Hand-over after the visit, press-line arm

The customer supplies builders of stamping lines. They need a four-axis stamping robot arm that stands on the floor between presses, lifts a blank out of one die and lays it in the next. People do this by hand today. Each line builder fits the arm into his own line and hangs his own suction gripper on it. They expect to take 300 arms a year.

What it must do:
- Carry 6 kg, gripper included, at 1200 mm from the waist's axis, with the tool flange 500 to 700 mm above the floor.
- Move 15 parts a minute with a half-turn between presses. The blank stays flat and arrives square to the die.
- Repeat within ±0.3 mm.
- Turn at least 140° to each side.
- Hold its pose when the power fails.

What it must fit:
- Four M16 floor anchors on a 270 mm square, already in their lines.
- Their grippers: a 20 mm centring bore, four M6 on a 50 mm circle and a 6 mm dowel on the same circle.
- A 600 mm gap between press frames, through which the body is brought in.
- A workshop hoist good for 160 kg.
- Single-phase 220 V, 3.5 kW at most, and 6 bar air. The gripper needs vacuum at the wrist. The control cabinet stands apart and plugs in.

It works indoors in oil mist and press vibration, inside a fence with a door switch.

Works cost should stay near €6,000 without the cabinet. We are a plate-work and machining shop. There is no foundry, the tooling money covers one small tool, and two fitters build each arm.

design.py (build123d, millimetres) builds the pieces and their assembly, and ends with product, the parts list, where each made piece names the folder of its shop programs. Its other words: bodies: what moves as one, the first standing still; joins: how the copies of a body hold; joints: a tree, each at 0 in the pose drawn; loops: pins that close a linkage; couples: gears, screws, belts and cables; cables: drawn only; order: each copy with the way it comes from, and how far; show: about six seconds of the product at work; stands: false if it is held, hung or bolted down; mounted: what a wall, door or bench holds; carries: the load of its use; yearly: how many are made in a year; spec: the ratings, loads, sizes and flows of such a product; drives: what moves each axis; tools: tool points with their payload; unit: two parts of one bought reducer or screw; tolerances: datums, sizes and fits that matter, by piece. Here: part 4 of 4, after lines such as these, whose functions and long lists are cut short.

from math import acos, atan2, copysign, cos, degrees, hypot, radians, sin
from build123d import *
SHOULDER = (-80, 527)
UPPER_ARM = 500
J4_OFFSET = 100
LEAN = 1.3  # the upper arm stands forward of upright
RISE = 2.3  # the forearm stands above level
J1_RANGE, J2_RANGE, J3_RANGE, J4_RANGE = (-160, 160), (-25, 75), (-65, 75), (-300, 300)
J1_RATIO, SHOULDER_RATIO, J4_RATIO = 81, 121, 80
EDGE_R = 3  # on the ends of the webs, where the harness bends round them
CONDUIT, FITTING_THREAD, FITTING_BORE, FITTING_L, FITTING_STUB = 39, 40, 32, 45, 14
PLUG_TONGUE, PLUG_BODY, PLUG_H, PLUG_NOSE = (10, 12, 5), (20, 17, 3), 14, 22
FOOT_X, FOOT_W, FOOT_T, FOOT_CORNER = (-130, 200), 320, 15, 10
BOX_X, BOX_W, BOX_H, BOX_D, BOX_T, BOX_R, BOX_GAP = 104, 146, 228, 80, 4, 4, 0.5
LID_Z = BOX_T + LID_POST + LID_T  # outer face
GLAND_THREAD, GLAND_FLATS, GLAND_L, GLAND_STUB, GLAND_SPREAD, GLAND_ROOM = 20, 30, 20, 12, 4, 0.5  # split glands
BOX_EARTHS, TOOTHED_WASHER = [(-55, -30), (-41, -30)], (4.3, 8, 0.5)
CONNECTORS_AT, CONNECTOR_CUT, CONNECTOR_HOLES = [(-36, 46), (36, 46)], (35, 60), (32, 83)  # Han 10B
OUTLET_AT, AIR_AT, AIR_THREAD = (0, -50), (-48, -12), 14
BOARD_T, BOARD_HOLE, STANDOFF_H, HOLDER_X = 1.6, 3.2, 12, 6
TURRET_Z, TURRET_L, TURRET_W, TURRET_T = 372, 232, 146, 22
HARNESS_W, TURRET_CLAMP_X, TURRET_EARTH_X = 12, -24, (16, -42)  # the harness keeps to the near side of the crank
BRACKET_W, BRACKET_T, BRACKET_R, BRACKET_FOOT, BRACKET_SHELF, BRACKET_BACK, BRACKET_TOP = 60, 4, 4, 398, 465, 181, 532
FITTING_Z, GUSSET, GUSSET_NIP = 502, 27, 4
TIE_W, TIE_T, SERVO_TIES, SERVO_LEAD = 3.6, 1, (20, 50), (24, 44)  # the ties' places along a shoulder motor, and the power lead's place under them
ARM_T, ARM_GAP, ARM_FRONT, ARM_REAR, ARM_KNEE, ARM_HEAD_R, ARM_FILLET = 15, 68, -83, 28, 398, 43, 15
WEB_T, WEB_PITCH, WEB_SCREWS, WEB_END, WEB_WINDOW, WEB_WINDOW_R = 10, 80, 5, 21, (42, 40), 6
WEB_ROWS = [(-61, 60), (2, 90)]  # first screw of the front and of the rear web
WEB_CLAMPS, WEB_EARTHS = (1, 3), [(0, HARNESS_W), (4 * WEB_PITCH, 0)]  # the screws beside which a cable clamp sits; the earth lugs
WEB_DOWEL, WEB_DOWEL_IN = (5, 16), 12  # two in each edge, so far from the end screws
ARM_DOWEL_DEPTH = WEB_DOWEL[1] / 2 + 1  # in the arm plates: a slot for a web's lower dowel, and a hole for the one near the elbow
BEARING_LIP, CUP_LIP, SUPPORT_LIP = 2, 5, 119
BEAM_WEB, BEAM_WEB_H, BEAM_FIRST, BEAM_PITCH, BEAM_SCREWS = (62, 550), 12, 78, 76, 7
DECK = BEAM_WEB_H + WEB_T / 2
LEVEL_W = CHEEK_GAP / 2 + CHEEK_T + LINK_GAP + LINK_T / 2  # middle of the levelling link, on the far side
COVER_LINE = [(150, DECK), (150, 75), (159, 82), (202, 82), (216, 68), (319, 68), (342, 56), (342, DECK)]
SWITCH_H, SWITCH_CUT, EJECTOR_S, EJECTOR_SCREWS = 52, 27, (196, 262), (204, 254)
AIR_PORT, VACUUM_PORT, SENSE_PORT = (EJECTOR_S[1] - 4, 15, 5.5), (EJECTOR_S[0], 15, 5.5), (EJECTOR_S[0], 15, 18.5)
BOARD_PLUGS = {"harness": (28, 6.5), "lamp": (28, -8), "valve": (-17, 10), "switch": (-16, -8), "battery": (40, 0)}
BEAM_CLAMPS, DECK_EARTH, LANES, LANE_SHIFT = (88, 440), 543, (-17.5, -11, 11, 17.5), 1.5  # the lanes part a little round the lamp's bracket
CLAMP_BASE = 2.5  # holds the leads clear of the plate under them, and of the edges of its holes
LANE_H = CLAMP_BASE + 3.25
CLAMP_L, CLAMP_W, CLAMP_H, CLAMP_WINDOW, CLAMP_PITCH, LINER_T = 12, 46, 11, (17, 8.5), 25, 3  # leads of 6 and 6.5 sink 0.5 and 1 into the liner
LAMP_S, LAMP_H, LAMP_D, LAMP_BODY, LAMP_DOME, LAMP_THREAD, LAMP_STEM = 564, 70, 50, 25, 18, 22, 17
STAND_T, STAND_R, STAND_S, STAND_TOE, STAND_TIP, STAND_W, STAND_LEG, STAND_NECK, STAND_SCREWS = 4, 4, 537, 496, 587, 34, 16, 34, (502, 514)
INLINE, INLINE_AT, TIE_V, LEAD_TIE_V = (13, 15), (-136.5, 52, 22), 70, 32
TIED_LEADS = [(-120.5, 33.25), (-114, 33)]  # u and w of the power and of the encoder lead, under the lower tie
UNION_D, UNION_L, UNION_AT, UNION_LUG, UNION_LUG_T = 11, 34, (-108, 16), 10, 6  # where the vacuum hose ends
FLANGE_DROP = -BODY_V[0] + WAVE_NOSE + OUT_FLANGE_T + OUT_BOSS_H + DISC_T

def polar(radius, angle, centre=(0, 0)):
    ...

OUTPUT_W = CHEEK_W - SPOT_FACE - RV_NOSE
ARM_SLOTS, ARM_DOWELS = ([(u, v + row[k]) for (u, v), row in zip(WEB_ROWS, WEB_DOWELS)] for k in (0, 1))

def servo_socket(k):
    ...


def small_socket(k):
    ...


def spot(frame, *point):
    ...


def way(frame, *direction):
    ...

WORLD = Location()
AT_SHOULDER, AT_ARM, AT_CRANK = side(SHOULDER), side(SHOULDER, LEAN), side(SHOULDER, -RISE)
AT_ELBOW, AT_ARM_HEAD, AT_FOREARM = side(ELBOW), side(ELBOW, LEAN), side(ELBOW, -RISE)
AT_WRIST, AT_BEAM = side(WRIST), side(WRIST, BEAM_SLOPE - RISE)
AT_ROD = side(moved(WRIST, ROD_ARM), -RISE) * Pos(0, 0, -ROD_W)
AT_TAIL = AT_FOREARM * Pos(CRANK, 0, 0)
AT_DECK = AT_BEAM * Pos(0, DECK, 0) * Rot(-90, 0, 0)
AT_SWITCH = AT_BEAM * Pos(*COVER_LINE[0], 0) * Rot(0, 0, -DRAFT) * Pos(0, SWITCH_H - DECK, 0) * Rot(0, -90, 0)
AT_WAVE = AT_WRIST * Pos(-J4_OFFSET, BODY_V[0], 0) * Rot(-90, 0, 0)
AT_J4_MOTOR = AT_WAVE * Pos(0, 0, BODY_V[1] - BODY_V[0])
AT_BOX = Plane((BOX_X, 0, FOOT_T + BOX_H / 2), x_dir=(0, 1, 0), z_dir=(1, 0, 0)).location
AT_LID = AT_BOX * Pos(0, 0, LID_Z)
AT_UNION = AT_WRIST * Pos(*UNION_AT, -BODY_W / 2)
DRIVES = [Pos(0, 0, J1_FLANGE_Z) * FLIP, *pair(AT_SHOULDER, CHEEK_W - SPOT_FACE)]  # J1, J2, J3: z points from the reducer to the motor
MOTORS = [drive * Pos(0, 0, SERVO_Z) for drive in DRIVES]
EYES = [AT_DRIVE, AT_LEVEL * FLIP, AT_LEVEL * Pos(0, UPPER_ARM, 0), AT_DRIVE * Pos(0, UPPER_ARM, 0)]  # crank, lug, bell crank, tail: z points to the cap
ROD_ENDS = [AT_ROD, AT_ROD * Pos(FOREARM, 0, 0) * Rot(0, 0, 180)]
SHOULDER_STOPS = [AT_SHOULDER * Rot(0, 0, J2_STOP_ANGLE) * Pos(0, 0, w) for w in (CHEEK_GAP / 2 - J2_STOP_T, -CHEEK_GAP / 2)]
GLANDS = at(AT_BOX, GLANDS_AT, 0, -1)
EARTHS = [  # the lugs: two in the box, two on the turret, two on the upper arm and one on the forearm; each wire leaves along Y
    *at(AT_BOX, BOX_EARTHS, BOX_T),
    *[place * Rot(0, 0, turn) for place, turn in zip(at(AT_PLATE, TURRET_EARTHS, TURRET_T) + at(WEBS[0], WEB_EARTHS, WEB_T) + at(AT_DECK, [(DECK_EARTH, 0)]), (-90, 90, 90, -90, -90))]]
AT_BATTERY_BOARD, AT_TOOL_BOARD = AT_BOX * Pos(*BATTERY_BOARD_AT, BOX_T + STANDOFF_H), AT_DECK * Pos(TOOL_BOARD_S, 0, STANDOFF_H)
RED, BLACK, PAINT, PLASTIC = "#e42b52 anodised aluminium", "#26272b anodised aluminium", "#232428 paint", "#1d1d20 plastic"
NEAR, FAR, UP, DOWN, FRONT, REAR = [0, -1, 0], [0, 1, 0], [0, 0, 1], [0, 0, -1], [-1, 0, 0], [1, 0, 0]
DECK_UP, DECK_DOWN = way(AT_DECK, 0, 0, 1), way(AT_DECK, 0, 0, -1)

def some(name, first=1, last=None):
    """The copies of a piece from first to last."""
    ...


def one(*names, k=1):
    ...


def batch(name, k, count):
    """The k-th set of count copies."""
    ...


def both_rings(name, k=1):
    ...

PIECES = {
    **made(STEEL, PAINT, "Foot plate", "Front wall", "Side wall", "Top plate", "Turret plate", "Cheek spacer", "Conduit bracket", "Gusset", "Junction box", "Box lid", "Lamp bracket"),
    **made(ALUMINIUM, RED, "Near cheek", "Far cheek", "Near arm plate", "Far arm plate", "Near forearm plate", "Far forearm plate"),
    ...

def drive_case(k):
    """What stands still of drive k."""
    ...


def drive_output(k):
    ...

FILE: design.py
LINK_BEARINGS = [("Drive bearing", 1), ("Link bearing", 1), ("Link bearing", 2), ("Drive bearing", 2)]  # in the four eyes


def link_bearing(k):
    return both_rings(*LINK_BEARINGS[k - 1])


def pin_screws(k):
    return batch("Link pin screw", k, 4) if k < 3 else some("Bell pin screw", 1, 4)


def link_pin(k):
    return [*one("Link pin", "End washer", "End screw", k=k), link_bearing(k)[0], *pin_screws(k)]


def rod_pin(k):
    return [*one("Rod pin", "Rod end ball", k=k), *one("End washer", "End screw", k=k + 3), *batch("Rod pin screw", k, 6)]


def link_end(k):
    return [link_bearing(k)[1], f"Link cap-{k}" if k < 4 else "Link ring-1", *batch("Link cap screw", k, 4)]


def saddle(k):
    return [*one("Clamp base", "Cable clamp", k=k), *batch("Clamp liner", k, 2)]


def clamps(*numbers):
    return [copy for k in numbers for copy in (*saddle(k), f"Clamp screw-{k}")]


def earths(*numbers):
    return [copy for k in numbers for copy in one("Earth washer", "Earth lug", "Earth screw", k=k)]


BODIES = {
    "base": one("Foot plate"),
    "turret": [
        *one("Turret plate", "Waist ring", "Stop dog", "Stop post", "Bumper", "Post screw", "Heel stop", "Near cheek", "Far cheek", "Conduit bracket"), *one("Conduit fitting", "Fitting nut", k=2), "Output O-ring-4",
        *drive_output(1), *drive_case(2), *drive_case(3), *link_pin(2), *clamps(5), *earths(3, 4), *some("Motor tie", 1, 4),
        *some("Waist output screw", 1, 6), *some("Shoulder reducer screw", 1, 32), *some("Cheek dowel", 1, 4), *some("Cheek screw", 1, 8),
        *some("Shoulder stop", 1, 2), *some("Stop dowel", 1, 2), *some("Stop screw", 1, 4), *some("Stop pad", 1, 5), *some("Heel stop screw", 1, 2),
        *some("Cheek spacer", 1, 2), *some("Spacer bolt", 1, 4), *some("Spacer screw", 1, 8), *some("Gusset", 1, 4), *some("Bracket screw", 1, 2)],
    "upper arm": [
        *one("Near arm plate", "Far arm plate", "Arm web", "Rear web", "Fold buffer", "Elbow stop", "Elbow sleeve", "Support bearing outer", "Elbow cap"), *drive_output(2), *clamps(1, 2), *earths(5, 6),
        *some("Web dowel", 1, 8), *some("Arm screw", 1, 20), *some("Output washer", 1, 6), *some("Arm output screw", 1, 6), *some("Elbow bearing outer", 1, 2), *some("Elbow cap screw", 1, 6)],
    "crank": [*one("Crank", "Support hub", "Support bearing inner"), *drive_output(3), *some("Crank screw", 1, 6), *link_pin(1)],
    "drive link": ["Drive link-1", *link_end(1), *link_end(4)],
    "levelling link": ["Levelling link-1", *link_end(2), *link_end(3)],
    "forearm": [
        *one("Near forearm plate", "Far forearm plate", "Forearm web", "Elbow hub", "Nose hub", "Elbow shaft", "Elbow nut", "Inner sleeve", "Wrist shaft", "Wrist nut", "Tail pin"),
        *one("Valve cover", "Pressure switch", "Ejector", "Tool board", "Lamp bracket", "Lamp body", "Lamp dome", "Lamp nut"), *one("End washer", "End screw", k=6), link_bearing(4)[0],
        *[copy for name in ("Tail bush", "Elbow bearing inner", "Bell bearing inner", "Wrist bearing inner", "Wrist ring", "Cover sleeve", "Cover screw", "Ejector screw", "Lamp screw") for copy in some(name, 1, 2)],
        *some("Forearm spacer", 1, 3), *some("Forearm screw", 1, 20), *some("Hub screw", 1, 16), *some("Tail screw", 1, 12), *some("Elbow ring", 1, 3),
        *some("Standoff", 5, 6), *some("Board screw", 5, 6), *clamps(3, 4), *earths(7)],
    "bell crank": [*one("Bell crank", "Bell hub", "Outer sleeve"), "Elbow cap-2", *some("Bell screw", 1, 6), *some("Bell bearing outer", 1, 2), *link_pin(3), *rod_pin(2)],
    "rod": ["Levelling rod-1", *some("Rod end", 1, 2), *some("Rod sleeve", 1, 2), *some("Rod end nut", 1, 2), *some("Rod nut", 1, 2)],
    "wrist": [
        *one("Wrist body", "Upright", "Wave case", "Wave O-ring", "Wrist stator", "Wrist encoder", "Inline plug", "Cable tie", "Lead tie", "Vacuum union", "Union screw"), *rod_pin(1),
        *some("Wrist bearing outer", 1, 2), *some("Wrist cap", 1, 2), *some("Wrist cap screw", 1, 6),
        *some("Upright dowel", 1, 2), *some("Upright screw", 1, 4), *some("Wave screw", 1, 12), *some("Wrist motor screw", 1, 4), *some("Wrist plug", 1, 2)],
    "flange": [*one("Wave output", "Output hub", "Tool disc"), *some("Output hub screw", 1, 8), *some("Disc screw", 1, 6)],
    **{f"J{k} rotor": one("Servo rotor", "Servo key", "Input gear", "Gear seal", "Gear screw", k=k) for k in (1, 2, 3)},
    "J4 rotor": one("Wrist rotor", "Wrist key", "Wave generator", "Generator spacer", "Generator screw"),
}

# Every screw but the grease plugs and the earth screws goes in with medium thread-locker
WALLS = ["Front wall-1", "Side wall-1", "Side wall-2"]
JOINS = [
    *[[wall, plate, "weld"] for wall in WALLS for plate in ("Foot plate-1", "Top plate-1")],  # MAG fillets; under the top plate the side walls' bevels are filled flush
    *[[wall, WALLS[0], "weld"] for wall in WALLS[1:]],
    *[[gusset, "Conduit bracket-1", "weld"] for gusset in some("Gusset", 1, 4)],
    *[[f"Shaft seal-{k}", f"Motor adapter-{k}", "press"] for k in (1, 2, 3)],
    # A motor's plug is pushed onto its seal, and locked there by a latch of its own
    *[[plug, f"{part}-{k}", "press"] for k in (1, 2, 3) for plug, part in zip(batch("Motor plug", k, 2), ("Servo brake", "Servo encoder"))],
    ["Wrist plug-1", "Wrist stator-1", "press"], ["Wrist plug-2", "Wrist encoder-1", "press"],
    # The dowels are m6 in H7: a light drive fit, on the floor of a blind hole
    *[[dowel, "Turret plate-1", "press"] for dowel in some("Cheek dowel", 1, 4)],
    *[[dowel, "Wrist body-1", "press"] for dowel in some("Upright dowel", 1, 2)],
    *[[dowel, web, "press"] for k, web in ((1, "Arm web-1"), (2, "Rear web-1")) for dowel in batch("Web dowel", k, 4)],
    ["Stop dowel-1", "Near cheek-1", "press"], ["Stop dowel-2", "Far cheek-1", "press"],
    *[[pad, f"Shoulder stop-{k}", "glue"] for k in (1, 2) for pad in batch("Stop pad", k, 2)], ["Stop pad-5", "Heel stop-1", "glue"],
    ["Waist sleeve-1", "Waist stop-1", "press"], ["Elbow sleeve-1", "Elbow stop-1", "press"],
    ["Elbow bearing outer-1", "Near arm plate-1", "press"], ["Elbow bearing outer-2", "Far arm plate-1", "press"],
    *[[outer, "Wrist body-1", "press"] for outer in some("Wrist bearing outer", 1, 2)],
    *[[limiter, "Valve cover-1", "press"] for limiter in some("Cover sleeve", 1, 2)],
    ["Lamp dome-1", "Lamp body-1", "press"], ["Pressure switch-1", "Valve cover-1", "snap"], ["Lid gasket-1", "Box lid-1", "glue"],
    ["Cable tie-1", "Wrist stator-1", "tie"], ["Cable tie-1", "Inline plug-1", "tie"], ["Lead tie-1", "Wrist stator-1", "tie"],
    *[[tie, f"Servo stator-{k + 1}", "tie"] for k in (1, 2) for tie in batch("Motor tie", k, 2)],
]


def hinge(name, on_body, moves, frame, axis, span=None, **more):
    return {"name": name, "type": "hinge", "on": on_body, "moves": moves, "at": spot(frame, 0, 0, 0), "axis": axis, **({"range": [round(end, 1) for end in span]} if span else {}), **more}


# J2 counts forward from upright, and J3 the elbow open from square. The controller also keeps the forearm between 20 degrees above level,
# where the rod still has half its lever on the wrist, and 100 below, where the J4 motor nears the beam. So J3 folds to -65 with J2 at 35 or less,
# and opens to 75 with J2 at 55 or more; no one angle of J2 allows both ends, and "after" names the one that opens
# Urethane meets steel or aluminium at J1 = -162 and 162, J2 = -28 and 78, J3 = -68 and 77, and with the forearm 23 above and 101 below level.
# Mastering, with the pin in both holes: J1 at 0, turret plate on top plate; J2 at -20, far cheek on far arm plate; then J3 at -65, far cheek on crank;
# J4 at 30, a slot of the disc on the wrist body. With the supply locked off, a new cell goes in before the old one comes out, so that the turn counts are kept
JOINTS = [
    hinge("J1", "base", "turret", DRIVES[0], UP, J1_RANGE),
    hinge("J2", "turret", "upper arm", AT_SHOULDER, NEAR, [end - LEAN for end in J2_RANGE], after={"J3": -10}),
    hinge("J3", "upper arm", "forearm", AT_ELBOW, FAR, [end - LEAN - RISE for end in J3_RANGE], after={"J2": 54}),
    # The wrist pivot and the linkage's hinges don't turn all round: the three loops give them their swing
    hinge("wrist pivot", "forearm", "wrist", AT_WRIST, FAR),
    hinge("J4", "wrist", "flange", AT_WAVE, UP, J4_RANGE),
    hinge("crank", "turret", "crank", AT_SHOULDER * Pos(0, 0, -OUTPUT_W), FAR),
    hinge("crank pin", "crank", "drive link", EYES[0], FAR),
    hinge("lug pin", "turret", "levelling link", EYES[1], FAR),
    hinge("bell pivot", "forearm", "bell crank", AT_ELBOW * Pos(0, 0, -LEVEL_W), FAR),
    hinge("rod pin", "bell crank", "rod", ROD_ENDS[1], FAR),  # both ends of the rod are balls, which work in one plane
    hinge("J1 rotor", "base", "J1 rotor", MOTORS[0], UP),
    hinge("J2 rotor", "turret", "J2 rotor", MOTORS[1], NEAR),
    hinge("J3 rotor", "turret", "J3 rotor", MOTORS[2], FAR),
    hinge("J4 rotor", "wrist", "J4 rotor", AT_J4_MOTOR, UP),
]


# ---------------------------------------------------------------- order of assembly
def put(copies, direction=None, travel=60, **more):
    return {"put": [copies] if isinstance(copies, str) else copies, **({"from": direction, "travel": travel} if direction else {}), **more}


def group(name, *steps):
    return {"group": name, "steps": list(steps)}


def fit_plug(k, direction):
    return [put(f"Plug seal-{k}", direction), put(f"Grease plug-{k}", direction)]


def fit_earths(direction, *numbers):
    return [put([f"{name}-{k}" for k in numbers], direction) for name in ("Earth washer", "Earth lug", "Earth screw")]


def fit_clamps(direction, *numbers):
    return [step for k in numbers for step in (put(saddle(k), direction), put(f"Clamp screw-{k}", direction))]


def drive_groups(k):
    """The reducer with its O-rings, and the adapter with motor and input gear."""
    back, front = way(DRIVES[k - 1], 0, 0, 1), way(DRIVES[k - 1], 0, 0, -1)
    return [
        group(f"reducer {k}", put(one("Reducer case", "Reducer output", k=k)), put(f"Case O-ring-{k}", back, 30), put(f"Output O-ring-{k}", front, 10)),
        group(
            f"motor {k}", put(one("Servo stator", "Servo brake", "Servo encoder", "Servo rotor", k=k)), put(f"Servo key-{k}", way(DRIVES[k - 1], 0, 1, 0)),
            put(f"Input gear-{k}", front), put(f"Gear seal-{k}", front), put(f"Gear screw-{k}", front)),
        group(
            f"adapter {k}", put(f"Motor adapter-{k}"), put(f"Shaft seal-{k}", back), *fit_plug(k, back),
            put(f"@motor {k}", back, 80), put(batch("Servo screw", k, 4), back, 150)),
    ]


def shoulder_half(k, cheek, outside, inside):
    """A cheek with its stop and drive k."""
    stop, pads = f"Shoulder stop-{k - 1}", batch("Stop pad", k - 1, 2)
    return [
        put(cheek), put(f"Stop dowel-{k - 1}", inside), put(stop, inside), put(batch("Stop screw", k - 1, 2), outside),
        *[put(pad, way(SHOULDER_STOPS[0], 0, hand, 0), 20) for pad, hand in zip(pads, (-1, 1))], put(f"@reducer {k}", outside), put(f"@adapter {k}", outside, 80),
        put(batch("Shoulder reducer screw", k - 1, 16), outside, 230), put(batch("Motor plug", k, 2), REAR, 30)]


def fit_link_pin(k, direction):
    return [put(f"Link pin-{k}", direction), put(pin_screws(k), [-value for value in direction])]


def fit_end_screw(k, direction):
    return [put(f"End washer-{k}", direction), put(f"End screw-{k}", direction)]


def close_link_end(k, direction):
    return [*fit_end_screw(k, direction), put(f"Link cap-{k}", direction), put(batch("Link cap screw", k, 4), direction)]


ALONG_ROD, AGAINST_ROD = way(AT_ROD, 1, 0, 0), way(AT_ROD, -1, 0, 0)
UNDER_THE_TOP, THROUGH_THE_FOOT, BEHIND_THE_WEB = [[0, 0, -45], [360, 0, 0]], 400, way(AT_ARM, 1, 0, 0)
ORDER = [  # the pedestal stands on an open trestle until the last step, so that screws can be driven from below
    put("Foot plate-1"), put("Front wall-1", UP), put(WALLS[1:], UP), put("Top plate-1", UP),
    *drive_groups(1), put("@reducer 1", path=UNDER_THE_TOP), put("@adapter 1", path=UNDER_THE_TOP), put(some("Waist reducer screw", 1, 16), DOWN, THROUGH_THE_FOOT),
    put("Waist stop-1", UP), put("Waist sleeve-1", UP), put("Waist ring-1", UP), put("Output O-ring-4", UP),
    group(
        "turret plate", put("Turret plate-1"), put("Stop dog-1", DOWN), put(some("Cheek dowel", 1, 4), UP),
        put("Heel stop-1", UP), put(some("Heel stop screw", 1, 2), DOWN), put("Stop pad-5", FRONT)),
    put("@turret plate", UP), put(some("Waist output screw", 1, 6), UP), *fit_plug(4, UP), put(some("Cheek spacer", 1, 2), UP), put(some("Spacer bolt", 1, 4), UP),

    put("Stop post-1", UP), put("Bumper-1", UP), put("Post screw-1", UP, 80), *fit_clamps(UP, 5), *fit_earths(UP, 3, 4),
    *drive_groups(2), *drive_groups(3),
    group("front web", put("Arm web-1"), put(some("Web dowel", 1, 2), NEAR), put(some("Web dowel", 3, 4), FAR), *fit_clamps(BEHIND_THE_WEB, 1, 2), *fit_earths(BEHIND_THE_WEB, 5, 6)),
    group("rear web", put("Rear web-1"), put(some("Web dowel", 5, 6), NEAR), put(some("Web dowel", 7, 8), FAR), put("Fold buffer-1", BEHIND_THE_WEB)),
    group("elbow stop", put("Elbow stop-1"), put("Elbow sleeve-1", NEAR, 80)),
    group("near plate", put("Near arm plate-1"), put("Elbow bearing outer-1", NEAR), *fit_plug(5, FAR)),
    group(
        "near half", *shoulder_half(2, "Near cheek-1", NEAR, FAR), put("@near plate", FAR), put(some("Output washer", 1, 6), FAR), put(some("Arm output screw", 1, 6), FAR),
        put("@front web", FAR), put("@rear web", FAR), put("@elbow stop", FAR), put(some("Arm screw", 1, 10), NEAR, 120)),
    group("far plate", put("Far arm plate-1"), put("Elbow bearing outer-2", FAR), put(both_rings("Support bearing"), NEAR)),
    group("crank", put("Crank-1"), *fit_link_pin(1, NEAR)),
    group(
        "far half", *shoulder_half(3, "Far cheek-1", FAR, NEAR), *fit_link_pin(2, FAR), put("@far plate", NEAR), put("Support hub-1", NEAR), *fit_plug(6, NEAR), put("@crank", NEAR),
        put(some("Crank screw", 1, 6), NEAR)),
    group("shoulder", put("@near half"), put("@far half", FAR, 120), put(some("Arm screw", 11, 20), FAR, 120)),
    put("@shoulder", UP, 120), put(some("Cheek screw", 1, 8), DOWN, THROUGH_THE_FOOT), put(some("Spacer screw", 1, 4), NEAR), put(some("Spacer screw", 5, 8), FAR), put(batch("Motor plug", 1, 2), REAR, 30),
    group(
        "drive link", put("Drive link-1"), put(link_bearing(1), NEAR), put(link_bearing(4), NEAR), put("Link ring-1", NEAR), put(batch("Link cap screw", 4, 4), NEAR)),
    put("@drive link", NEAR, 120), *close_link_end(1, NEAR),
    group("valve cover", put("Valve cover-1"), put(some("Cover sleeve", 1, 2), DECK_UP, 90), put("Pressure switch-1", way(AT_SWITCH, 0, 0, 1))),
    group("lamp", put("Lamp bracket-1"), put(one("Lamp body", "Lamp dome"), DECK_UP), put("Lamp nut-1", DECK_DOWN)),
    group(
        "forearm", put("Near forearm plate-1"), put([*one("Elbow hub", "Nose hub", "Forearm web"), *some("Forearm spacer", 1, 3)], FAR),
        put(some("Hub screw", 1, 8) + some("Forearm screw", 1, 10), NEAR), put("Far forearm plate-1", FAR), put(some("Hub screw", 9, 16) + some("Forearm screw", 11, 20), FAR),
        put("Ejector-1", DECK_UP), put(some("Ejector screw", 1, 2), DECK_DOWN), put(some("Standoff", 5, 6), DECK_UP), put("Tool board-1", DECK_UP), put(some("Board screw", 5, 6), DECK_UP),
        *fit_clamps(DECK_UP, 3, 4), *fit_earths(DECK_UP, 7), put("@valve cover", DECK_UP), put(some("Cover screw", 1, 2), DECK_UP, 90),
        put("@lamp", DECK_UP), put(some("Lamp screw", 1, 2), DECK_UP, 120)),
    put("Tail bush-1", NEAR), put("Tail bush-2", FAR), put("Elbow ring-1", FAR, 30), put("Elbow ring-2", NEAR, 30),
    put("@forearm", UP, 150), put("Elbow bearing inner-1", NEAR), put("Elbow bearing inner-2", FAR),
    group(
        "bell hub", put("Bell hub-1"), put(both_rings("Bell bearing", 1), FAR), put(one("Inner sleeve", "Outer sleeve"), FAR), put(both_rings("Bell bearing", 2), FAR),
        put("Elbow shaft-1", FAR, 190), put("Elbow ring-3", NEAR, 130)),
    put("@bell hub", FAR, 200), put("Elbow nut-1", NEAR), put("Elbow cap-1", NEAR), put(some("Elbow cap screw", 1, 6), NEAR),
    put("Tail pin-1", NEAR, 80), put(some("Tail screw", 1, 6), NEAR), put(some("Tail screw", 7, 12), FAR), *fit_end_screw(6, FAR),
    group("levelling link", put("Levelling link-1"), put(link_bearing(2), FAR)),
    put("@levelling link", FAR), *close_link_end(2, FAR),
    group(
        "wrist motor", put(one("Wrist stator", "Wrist encoder", "Wrist rotor")), put("Wrist key-1", FAR), put("Wave generator-1", DOWN),
        put("Generator spacer-1", DOWN), put("Generator screw-1", DOWN), put(some("Wrist plug", 1, 2), NEAR)),
    group("wave unit", put(one("Wave case", "Wave output")), put("Wave O-ring-1", UP, 30)),
    group("upright", put("Upright-1"), put("Rod pin-1", FAR), put(batch("Rod pin screw", 1, 6), NEAR), put("Vacuum union-1", NEAR), put("Union screw-1", NEAR)),
    group(
        "wrist", put("Wrist body-1"), put("Wrist ring-1", NEAR), put(both_rings("Wrist bearing", 1), NEAR), put("Wrist ring-2", FAR), put(both_rings("Wrist bearing", 2), FAR),
        put("@wave unit", DOWN), put(some("Wave screw", 1, 12), DOWN), put("@wrist motor", UP), put(some("Wrist motor screw", 1, 4), UP, 100),
        put(some("Upright dowel", 1, 2), FAR), put("@upright", FAR), put(some("Upright screw", 1, 4), FAR), put("Output hub-1", DOWN), put(some("Output hub screw", 1, 8), DOWN),
        put("Tool disc-1", DOWN), put(some("Disc screw", 1, 6), DOWN), put("Inline plug-1", FRONT)),
    put("@wrist", FRONT, 100),
    put("Wrist shaft-1", FAR, 130), put("Wrist nut-1", NEAR), put("Wrist cap-1", NEAR), put(some("Wrist cap screw", 1, 3), NEAR), put("Wrist cap-2", FAR), put(some("Wrist cap screw", 4, 6), FAR),
    group(
        "rod", put("Levelling rod-1"), put("Rod nut-1", AGAINST_ROD), put("Rod sleeve-1", AGAINST_ROD), put("Rod end nut-1", AGAINST_ROD), put(one("Rod end", "Rod end ball"), AGAINST_ROD),
        put("Rod nut-2", ALONG_ROD), put("Rod sleeve-2", ALONG_ROD), put("Rod end nut-2", ALONG_ROD), put(one("Rod end", "Rod end ball", k=2), ALONG_ROD),
        put("Rod pin-2", FAR), *fit_end_screw(5, NEAR)),
    put("@rod", FAR), *fit_end_screw(4, FAR),
    group("bell crank", put("Bell crank-1"), *fit_link_pin(3, NEAR)),
    put("@bell crank", FAR), put("Elbow cap-2", FAR), put(some("Bell screw", 1, 6), FAR), put(batch("Rod pin screw", 2, 6), FAR), put(link_bearing(3), NEAR), *close_link_end(3, NEAR),
    group("bracket", put("Conduit bracket-1"), put(one("Gusset") + one("Gusset", k=3), NEAR), put(one("Gusset", k=2) + one("Gusset", k=4), FAR), put("Conduit fitting-2", REAR), put("Fitting nut-2", FRONT)),
    put("@bracket", REAR), put(some("Bracket screw", 1, 2), REAR),
    group(
        "box", put("Junction box-1"), put(some("Cable gland", 1, 2), FRONT), put(some("Gland nut", 1, 2), REAR), *fit_earths(REAR, 1, 2),
        put(some("Standoff", 1, 4), REAR), put("Battery board-1", REAR), put(some("Board screw", 1, 4), REAR), put(some("Lid post", 1, 4), REAR)),
    put("@box", REAR, 120), put(some("Box screw", 1, 4), DOWN),
    group(
        "lid", put("Box lid-1"), put("Lid gasket-1", FRONT), put(one("Power connector", "Signal connector"), REAR), put(some("Connector screw", 1, 8), REAR),
        put(one("Air inlet", "Conduit fitting"), REAR), put(one("Air inlet nut", "Fitting nut"), FRONT)),
    put("@lid", REAR), put(some("Lid screw", 1, 4), REAR), put([*one("Cable tie", "Lead tie"), *some("Motor tie", 1, 4)], in_place="tied"),
]


# ---------------------------------------------------------------- cables
def via(body, frame, *points):
    """Points of a cable in a frame; three more numbers give its heading there."""
    return [[body, spot(frame, *point[:3]), *([way(frame, *point[3:])] if point[3:] else [])] for point in points]


def lead(diameter, *stretches, finish="black rubber"):
    return {"d": diameter, "finish": finish, "through": [point for stretch in stretches for point in stretch]}


# The conduit's middle line from the box to the turret: body, place, bearing and climb.
# At the ends of J1 it needs 1200 mm between its fittings; the spare length lies in a loop on the floor
OUTLET_X, OUTLET_Z = BOX_X + LID_Z, FOOT_T + BOX_H / 2 + OUTLET_AT[1]
LOOP_R, LOOP_X = 130, OUTLET_X + FITTING_L
CONDUIT_LINE = [
    ("base", (OUTLET_X + 24, 0, OUTLET_Z), 0, 0),
    *[("base", (*polar(LOOP_R, turn - 90, (LOOP_X, LOOP_R)), z), turn, climb) for turn, z, climb in ((0, OUTLET_Z, 0), (45, 66, -13), (90, 42, -12))],
    *[("base", (*polar(LOOP_R, turn + 90, (LOOP_X + 2 * LOOP_R, LOOP_R)), z), turn, climb) for turn, z, climb in ((45, 26, -5), (0, 22, 0), (-45, 24, 4), (-90, 46, 22))],
    ("base", (595, 5, 200), -160, 72), ("turret", (338, 0, 480), 0, 160), ("turret", (BRACKET_BACK + FITTING_L, 0, FITTING_Z), 0, 180), ("turret", (BRACKET_BACK + 24, 0, FITTING_Z), 0, 180)]
LAY = 11  # radius on which the eight leads lie in the conduit, round the earth wire


def conduit(across=0, up=0, line=CONDUIT_LINE):
    """The way along the conduit, so far beside its middle."""
    return [point for body, place, turn, climb in line for point in via(body, Pos(place) * Rot(0, 0, turn) * Rot(0, -climb, 0), (0, across, up, 1, 0, 0))]


def pole(connector, across, up):
    """The back of a base connector's insert."""
    x, y = CONNECTORS_AT[connector]
    return via("base", AT_LID, (x + across, y + up, -16, 0, 0, -1))


def in_the_conduit(across, up):
    return conduit(across, up, [("base", (OUTLET_X - 14, 0, OUTLET_Z), 0, 0), *CONDUIT_LINE[1:-1], ("turret", (BRACKET_BACK - 16, 0, FITTING_Z), 0, 180)])


def trunk(place, source):
    """From a source in the box, round to the outlet and through the conduit, in one of its eight places."""
    y, up = polar(LAY, 22.5 + 45 * place)
    _, start_y, start_z = source[0][1]
    dy, dz = y - start_y, OUTLET_Z + up - start_z
    span = hypot(dy, dz)
    turn = via("base", WORLD, (OUTLET_X - 16 - min(span / 2, 50), start_y + dy / 2, start_z + dz / 2, 0, dy / span, dz / span))
    return [*source, *turn, *in_the_conduit(y, up)]


def into_plug(body, motor, k):
    return via(body, MOTORS[motor] * servo_socket(k), (0, 0, PLUG_NOSE, 0, 0, -1))


def to_waist(k):
    """Through its gland to a plug of the J1 motor."""
    return [*via("base", GLANDS[k], (0, 0, -GLAND_STUB, 0, 0, 1), (0, 0, GLAND_L, 0, 0, 1)), *into_plug("base", 0, k)]


def to_shoulder(motor, k):
    """Down to the cheek's back, up to the adapter, and in a bow to the motor's plug; the power lead passes under the motor's ties."""
    hand, out = -1 if motor == 1 else 1, 9 * k
    plug = into_plug("turret", motor, k)
    _, y, z = plug[0][1]
    down = via("turret", WORLD, (130, hand * (22 - out), 488 + out), (92, hand * (56 - out), 468 + out), (48, hand * (82 - out), 490 + out))
    if k == POWER:
        tied = (*SERVO_LEAD, SERVO_TIES[0], -0.4, -0.1, 1), (*SERVO_LEAD, SERVO_TIES[1], 0.2, 0, 1)
        return [*down, *via("turret", MOTORS[motor], (99, 26, -39), (56, 53, -11), *tied, (44, 48, 73, 1, 0.2, 0.4), (62, 49, 77, 1, 0, 0.1), (86, 25, 81, 0, -1, 0.15)), *plug]
    bow = [(10, hand * (102 + out), SHOULDER[1] - 15), (-4, hand * (150 + out), SHOULDER[1] - 17), (17 + out, y - hand * 35, z - 6, 0, hand, 0.2)]
    return [*down, *via("turret", WORLD, *bow), *plug]


FLOOR_LANE, WEB_LANE = TURRET_Z + TURRET_T + LANE_H, WEB_ROWS[0][0] + WEB_T / 2 + LANE_H


def round_the_shoulder(w):
    """A slack bow from the turret's floor to the front web."""
    return [*via("turret", WORLD, (-74, -w, 417), (-100, -w, 439), (-128, -w, 461)), *via("upper arm", AT_ARM, (-78, -14, w, 0, 1, 0))]


def round_the_elbow(w):
    """A bow behind the elbow, and over the crown."""
    return [*via("upper arm", AT_ARM, (-8, 446, w, 1, 0.5, 0)), *via("forearm", AT_FOREARM, (56, 15, w, 0, 1, 0), (16, 92, w, -1, 0.8, 0))]


def up_the_arm(w, row):
    """Past the crank to the turret's clamp, round the shoulder, up the front web, and round the elbow to the deck."""
    y, low = -21 - 6.5 * row, w + HARNESS_W
    clamps = [(WEB_LANE, WEB_ROWS[0][1] + k * WEB_PITCH + hand * CLAMP_L / 2, w, 0, 1, 0) for k in WEB_CLAMPS for hand in (-1, 1)]
    beside_the_lamp = w + copysign(LANE_SHIFT, w)
    return [
        *via("turret", WORLD, (122, y / 2 - 4, 484 - 2 * row), (88, y, 440), (50, (y - low) / 2, 406), *[(x, -low, FLOOR_LANE, -1, 0, 0) for x in (6, TURRET_CLAMP_X - CLAMP_L / 2)]),
        *round_the_shoulder(low), *via("upper arm", AT_ARM, (WEB_LANE + 0.5, 38, low, 0.2, 1, 0), *clamps, (WEB_LANE, 380, w, 0, 1, 0)), *round_the_elbow(w),
        *on_deck(beside_the_lamp, BEAM_WEB[1] - 2 * EDGE_R, STAND_TOE), *on_deck(w, BEAM_CLAMPS[1] + CLAMP_L / 2, BEAM_CLAMPS[1] - CLAMP_L / 2, 365)]


def on_deck(w, *places):
    return via("forearm", AT_BEAM, *[(s, DECK + LANE_H, w, -1, 0, 0) for s in places])


def over_the_nose(w, bow=0):
    """Through the last clamp and over the wrist pivot. A bow to the side, here or on the wrist, is the slack that the raised forearm takes up."""
    return [*on_deck(w, 160, BEAM_CLAMPS[0] + CLAMP_L / 2, BEAM_CLAMPS[0] - CLAMP_L / 2), *via("forearm", AT_BEAM, (15, 39, w + bow, -1, 0.1, 0))]


def under_the_tie(k):
    return via("wrist", AT_WRIST, (TIED_LEADS[k][0], LEAD_TIE_V, TIED_LEADS[k][1], 0, 1, 0))


# The five leads between the lid and the box lie in service loops, so that the lid draws back for the cell and the earth screws
SERVICE_BEND, SERVICE_LEG, SERVICE_STEPS = 3, 3.5, 16  # a loop's bends and its first and last leg, in diameters; the steps along it
SERVICE_CORNERS = {
    "power": [(23, 49, 47), (32, 105, 43), (-39, 103, 42), (-50, 60, 39)],
    "encoder": [(46, 64, 39), (58, 95, 27), (15, 102, 22), (4, 55, 27)],
    "battery": [(61, -40, 42), (58, 52, 18), (53, 54, 46)],
    "box earth": [(-60, 52, 54), (-65, 82, 45), (-63, 85, 7)],
    "turret earth": [(-45, 56, 8), (-12, 33, 16), (-16, -20, 18)]}


def with_service_loop(name, cable):
    """The cable with a loop between its first two points, round its corners in the box."""
    start, end, *rest = cable["through"]
    leg = SERVICE_LEG * cable["d"]
    corners = [Vector(start[1]) + Vector(start[2]) * leg, *[spot(AT_BOX, *place) for place in SERVICE_CORNERS[name]], Vector(end[1]) - Vector(end[2]) * leg]
    line = FilletPolyline(*map(Vector, (start[1], *corners, end[1])), radius=SERVICE_BEND * cable["d"])
    loop = via("base", WORLD, *[(*(line @ (k / SERVICE_STEPS)), *(line % (k / SERVICE_STEPS))) for k in range(1, SERVICE_STEPS)])
    return {**cable, "through": [start, *loop, end, *rest]}


def earth_lug(body, k, heading):
    """The mouth of a lug; the wire leaves it (1) or enters it (-1)."""
    return via(body, EARTHS[k], (0, 15, TOOTHED_WASHER[2] + 2.3, 0, heading, 0))


def earth_wire(*stretches):
    return lead(4.4, *stretches, finish="#9ab52e plastic")


def board_plug(name, heading, core=0, body="forearm", frame=AT_TOOL_BOARD):
    x, y = BOARD_PLUGS[name]
    return via(body, frame, (x, y + core, BOARD_T + 3, *heading))


def to_lamp(core):
    """One of two cores: under the cover's end, through the clamp beside the harness, and up to the lamp's stem."""
    along = [(s, -6, CLAMP_BASE + 2.2 + core, 1, 0, 0) for s in (385, BEAM_CLAMPS[1] + 30)]
    return via("forearm", AT_DECK, (342, core - 10, 11), *along, (510, core - 13, 11), (540, core - 13, 13), (LAMP_S, core, LAMP_H - DECK - LAMP_STEM, 0, 0, 1))


def wrist_plug(k):
    return via("wrist", AT_J4_MOTOR * small_socket(k), (0, 4 - PLUG_NOSE, PLUG_H / 2, 0, 1, 0))


POWER, SIGNAL = 0, 1
AIR_W, SIGNAL_W, ENCODER_W, POWER_W = LANES
# Supply rails, all from the cabinet (220 V single phase, 3.5 kW), through the two base connectors:
#   motor power  220 V three-phase from four servo drives: 4.5 A rated and 13.5 A peak for J1 to J3, 2.8 A and 8.4 A for J4
#   24 V, 3 A    three brakes of 0.45 A, each on a relay of its drive; valve, lamp and vacuum switch, 0.2 A together
#   5 V, 0.8 A   four encoders, each from its drive, with an RS-485 pair
#   3.6 V        a lithium cell on the battery board keeps the four turn counts, 0.2 mA; each of its two holders is behind a fuse, a resistor and four diodes of its own
#   air          6 bar, 45 l/min, from the inlet to the ejector
# What reaches what:
#   J1 to J3 motor and brake   drives 1 to 3, power connector, a 4 x 1.5 + 2 x 0.5 mm2 lead each (d 8)
#   J4 motor                   drive 4, power connector, a 4 x 0.75 mm2 lead (d 6.5) and the in-line plug at the wrist
#   J1 to J4 encoder           drives 1 to 4, signal connector, a screened lead of three pairs each (d 6); the third pair is the cell's
#   valve, lamp, switch        two outputs and an input of the I/O board, signal connector, a screened 5 x 0.25 mm2 lead (d 6) to the tool board
#   earth                      power connector, whose housing earths the lid; 4 mm2 to the box, and on across each joint to turret, upper arm and forearm;
#                              each motor, and with it the wrist, by the earth core of its lead
# Each drive guards its motor against overload, and a 20 A breaker guards the supply.
# The stop buttons are on the cabinet and the pendant: their safety relay opens the drives' contactors and drops the brakes.
# The links are open, and the robot works inside the press line's fence, whose door switch is in the same circuit.
# The vacuum hose ends at the union on the wrist. The gripper is made to order, and its coiled tube from there takes up the turns of J4.
CABLES = [
    lead(CONDUIT, conduit(), finish=PLASTIC),  # a corrugated tube, in which the nine leads to the turret run
    with_service_loop("power", lead(8, pole(POWER, 8, 18), to_waist(POWER))),
    with_service_loop("encoder", lead(6, pole(SIGNAL, -8, 18), to_waist(SIGNAL))),
    lead(8, trunk(3, pole(POWER, -8, 0)), to_shoulder(1, POWER)),
    lead(6, trunk(5, pole(SIGNAL, -8, 6)), to_shoulder(1, SIGNAL)),
    lead(8, trunk(0, pole(POWER, 8, -10)), to_shoulder(2, POWER)),
    lead(6, trunk(7, pole(SIGNAL, 8, 6)), to_shoulder(2, SIGNAL)),
    lead(
        6.5, trunk(4, pole(POWER, -8, 10)), up_the_arm(POWER_W, 3), over_the_nose(POWER_W),
        via("wrist", AT_WRIST, (-30, 31, 32), (-56, 14, 54, -1, -0.2, 0.6), (-92, 11.5, 52, -1, -0.2, -0.6)), under_the_tie(POWER),
        via("wrist", AT_WRIST, (-122, 58, 46), (-122, 80, 57, 0, 1, 0), (-128, 98, 40.5, -0.4, 0, -0.9), (INLINE_AT[0], INLINE_AT[1] + 24, INLINE_AT[2], 0, -1, 0))),
    lead(5, via("wrist", AT_WRIST, (INLINE_AT[0], INLINE_AT[1] - 18, INLINE_AT[2], 0, -1, 0), (-116, 16, 47, 1, 0, 0.2)), wrist_plug(POWER)),
    lead(
        6, trunk(6, pole(SIGNAL, 0, 18)), up_the_arm(ENCODER_W, 2), over_the_nose(ENCODER_W),
        via("wrist", AT_WRIST, (-30, 30, 20), (-58, 13, 46, -1, -0.3, 0.4), (-92, 12, 40, -1, 0, -0.4)), under_the_tie(SIGNAL), wrist_plug(SIGNAL)),
    lead(6, trunk(1, pole(SIGNAL, 0, -10)), up_the_arm(SIGNAL_W, 1), board_plug("harness", (-1, 0, 0))),
    lead(
        6, trunk(2, via("base", AT_LID, (*AIR_AT, -16, 0, 0, -1))), up_the_arm(AIR_W, 0), on_deck(AIR_W, 290), via("forearm", AT_DECK, (*AIR_PORT, -1, 0, 0)), finish="black plastic air hose"),
    lead(
        6, via("forearm", AT_DECK, (*VACUUM_PORT, -1, 0, 0)), over_the_nose(AIR_W, bow=20),
        via("wrist", AT_WRIST, (-28, 35, -8), (-58, 21, -35)), via("wrist", AT_UNION, (UNION_L / 2, 0, UNION_D / 2, -1, 0, 0)), finish="black plastic air hose"),
    lead(3, board_plug("valve", (0, 0, 1)), via("forearm", AT_DECK, (EJECTOR_S[1], 0, 32, -1, 0, 0))),
    lead(3, board_plug("switch", (0, 0, 1)), via("forearm", AT_DECK, (262, -13, 34, -1, 0, 0), (200, -13, 34, -1, 0, 0), (COVER_LINE[0][0] + 23, -10, SWITCH_H - DECK, -1, 0, 0))),
    lead(4, via("forearm", AT_DECK, (*SENSE_PORT, -1, 0, 0), (COVER_LINE[0][0] + 23, 10, SWITCH_H - DECK - 8, -1, 0, 0)), finish="white plastic air hose"),
    *[lead(1.8, board_plug("lamp", (1, 0, 0), core), to_lamp(core), finish="grey plastic") for core in (-1, 1)],
    with_service_loop("battery", lead(4, board_plug("battery", (0, 0, 1), body="base", frame=AT_BATTERY_BOARD), [[*pole(SIGNAL, 10, -20)[0][:2], REAR]])),
    with_service_loop("box earth", earth_wire(pole(POWER, -10, -20), earth_lug("base", 0, -1))),
    with_service_loop("turret earth", earth_wire(
        earth_lug("base", 1, 1), in_the_conduit(0, 0),
        via("turret", WORLD, (122, -8, 474), (88, -HARNESS_W, 436), (58, -HARNESS_W, 404)), earth_lug("turret", 2, -1))),
    earth_wire(earth_lug("turret", 3, 1), round_the_shoulder(HARNESS_W), via("upper arm", AT_ARM, (WEB_LANE - 2, 28, HARNESS_W, 0.1, 1, 0)), earth_lug("upper arm", 4, -1)),
    earth_wire(earth_lug("upper arm", 5, 1), round_the_elbow(0), earth_lug("forearm", 6, -1)),
]


def arm_tolerances(hand):
    """The elbow's seat is bored with the plate located in its dowel holes, which the webs line up; so the two cups come in line."""
    return {
        "general": "ISO 2768-mK", "datums": [[ARM_FRONT / 3, UPPER_ARM / 2, 0], [0, UPPER_ARM, hand * (ARM_T + CUP_LIP) / 2]],
        "features": [{"at": [*place, hand * ARM_DOWEL_DEPTH / 2], "d": WEB_DOWEL[0], "size": "H7", "position": 0.04} for place in ARM_DOWELS]}


product = {
    "name": "Four-axis stamping robot, 1200 mm reach",
    "yearly": 300,
    "pieces": PIECES,
    "bodies": BODIES,
    "joins": JOINS,
    "joints": JOINTS,
    "loops": [
        {"between": ["drive link", "forearm"], "at": spot(AT_TAIL, 0, 0, 0), "axis": FAR},
        {"between": ["levelling link", "bell crank"], "at": spot(EYES[2], 0, 0, 0), "axis": FAR},
        {"between": ["rod", "wrist"], "at": spot(AT_ROD, 0, 0, 0), "axis": FAR},
    ],
    "couples": [
        {"follows": "J1 rotor", "drive": "J1", "ratio": J1_RATIO, "between": one("Input gear", "Reducer output"), "unit": True},
        {"follows": "J2 rotor", "drive": "J2", "ratio": SHOULDER_RATIO, "between": one("Input gear", "Reducer output", k=2), "unit": True},
        {"follows": "J3 rotor", "drive": "crank", "ratio": SHOULDER_RATIO, "between": one("Input gear", "Reducer output", k=3), "unit": True},
        {"follows": "J4 rotor", "drive": "J4", "ratio": -J4_RATIO, "between": one("Wave generator", "Wave output"), "unit": True},
    ],
    # The torques are the reducers' ratings; the motors could give more, and each drive's current limit keeps to the peak.
    # At full reach with 6 kg, J2 holds about 100 N m and J3 about 70; the rest speeds the arm up, and a brake holds 380 N m.
    # The speeds are each axis's own top speed, at 5850 rpm with the arm drawn in; the controller lowers them as reach and load grow.
    # The J3 drive stands on the turret and turns the crank, so J2 does not carry the moment about the elbow. It is listed at the elbow
    "drives": [
        {"joint": "J1", "by": one("Servo stator", "Servo rotor"), "rated": 167, "peak": 412, "speed": 433.3, "brake": True},
        {"joint": "J2", "by": one("Servo stator", "Servo rotor", k=2), "rated": 167, "peak": 412, "speed": 290, "brake": True},
        {"joint": "J3", "by": one("Servo stator", "Servo rotor", k=3), "rated": 167, "peak": 412, "speed": 290, "brake": True, "with": "J2"},
        {"joint": "J4", "by": one("Wrist stator", "Wrist rotor"), "rated": 34, "peak": 74, "speed": 438.7, "brake": False},
    ],
    "tools": [{"on": "Tool disc-1", "at": spot(AT_WRIST, -J4_OFFSET, -FLANGE_DROP, 0), "payload_kg": 6}],
    "tolerances": {"Near arm plate": arm_tolerances(1), "Far arm plate": arm_tolerances(-1)},
    "cables": CABLES,
    "order": ORDER,
    "show": [
        {"move": {"J1": -82, "J2": 40, "J3": 22, "J4": 82}, "seconds": 1.1},
        {"move": {"J2": 52, "J3": 24}, "seconds": 0.4},
        {"light": True, "seconds": 0.2},
        {"move": {"J2": 40, "J3": 22}, "seconds": 0.4},
        {"move": {"J1": 0, "J2": -8, "J3": -32, "J4": 0}, "seconds": 1},
        {"move": {"J1": 82, "J2": 40, "J3": 22, "J4": -82}, "seconds": 1},
        {"move": {"J2": 52, "J3": 24}, "seconds": 0.4},
        {"light": False, "seconds": 0.2},
        {"move": {"J2": 40, "J3": 22}, "seconds": 0.4},
        {"move": {"J1": 0, "J2": 0, "J3": 0, "J4": 0}, "seconds": 1.1},
    ],
    "stands": False,
    "mounted": ["Foot plate-1"],  # by four M16 anchors in its slots
    "carries": [{"on": ["Tool disc-1"], "newtons": 59}],
    "spec": {
        "grams": 138000, "volts": 220, "watts": 3500, "mates": [["Tool disc-1", "PCD 50"]],
        # Between the inlet and the ejector the air runs in the 6 mm hose, which is listed among the cables
        "flows": [{"of": "air", "bar": 6, "in": spot(AT_LID, *AIR_AT, 12), "out": spot(AT_DECK, EJECTOR_S[0] + 2, 0, SENSE_PORT[2]), "bore": 3}],
    },
}
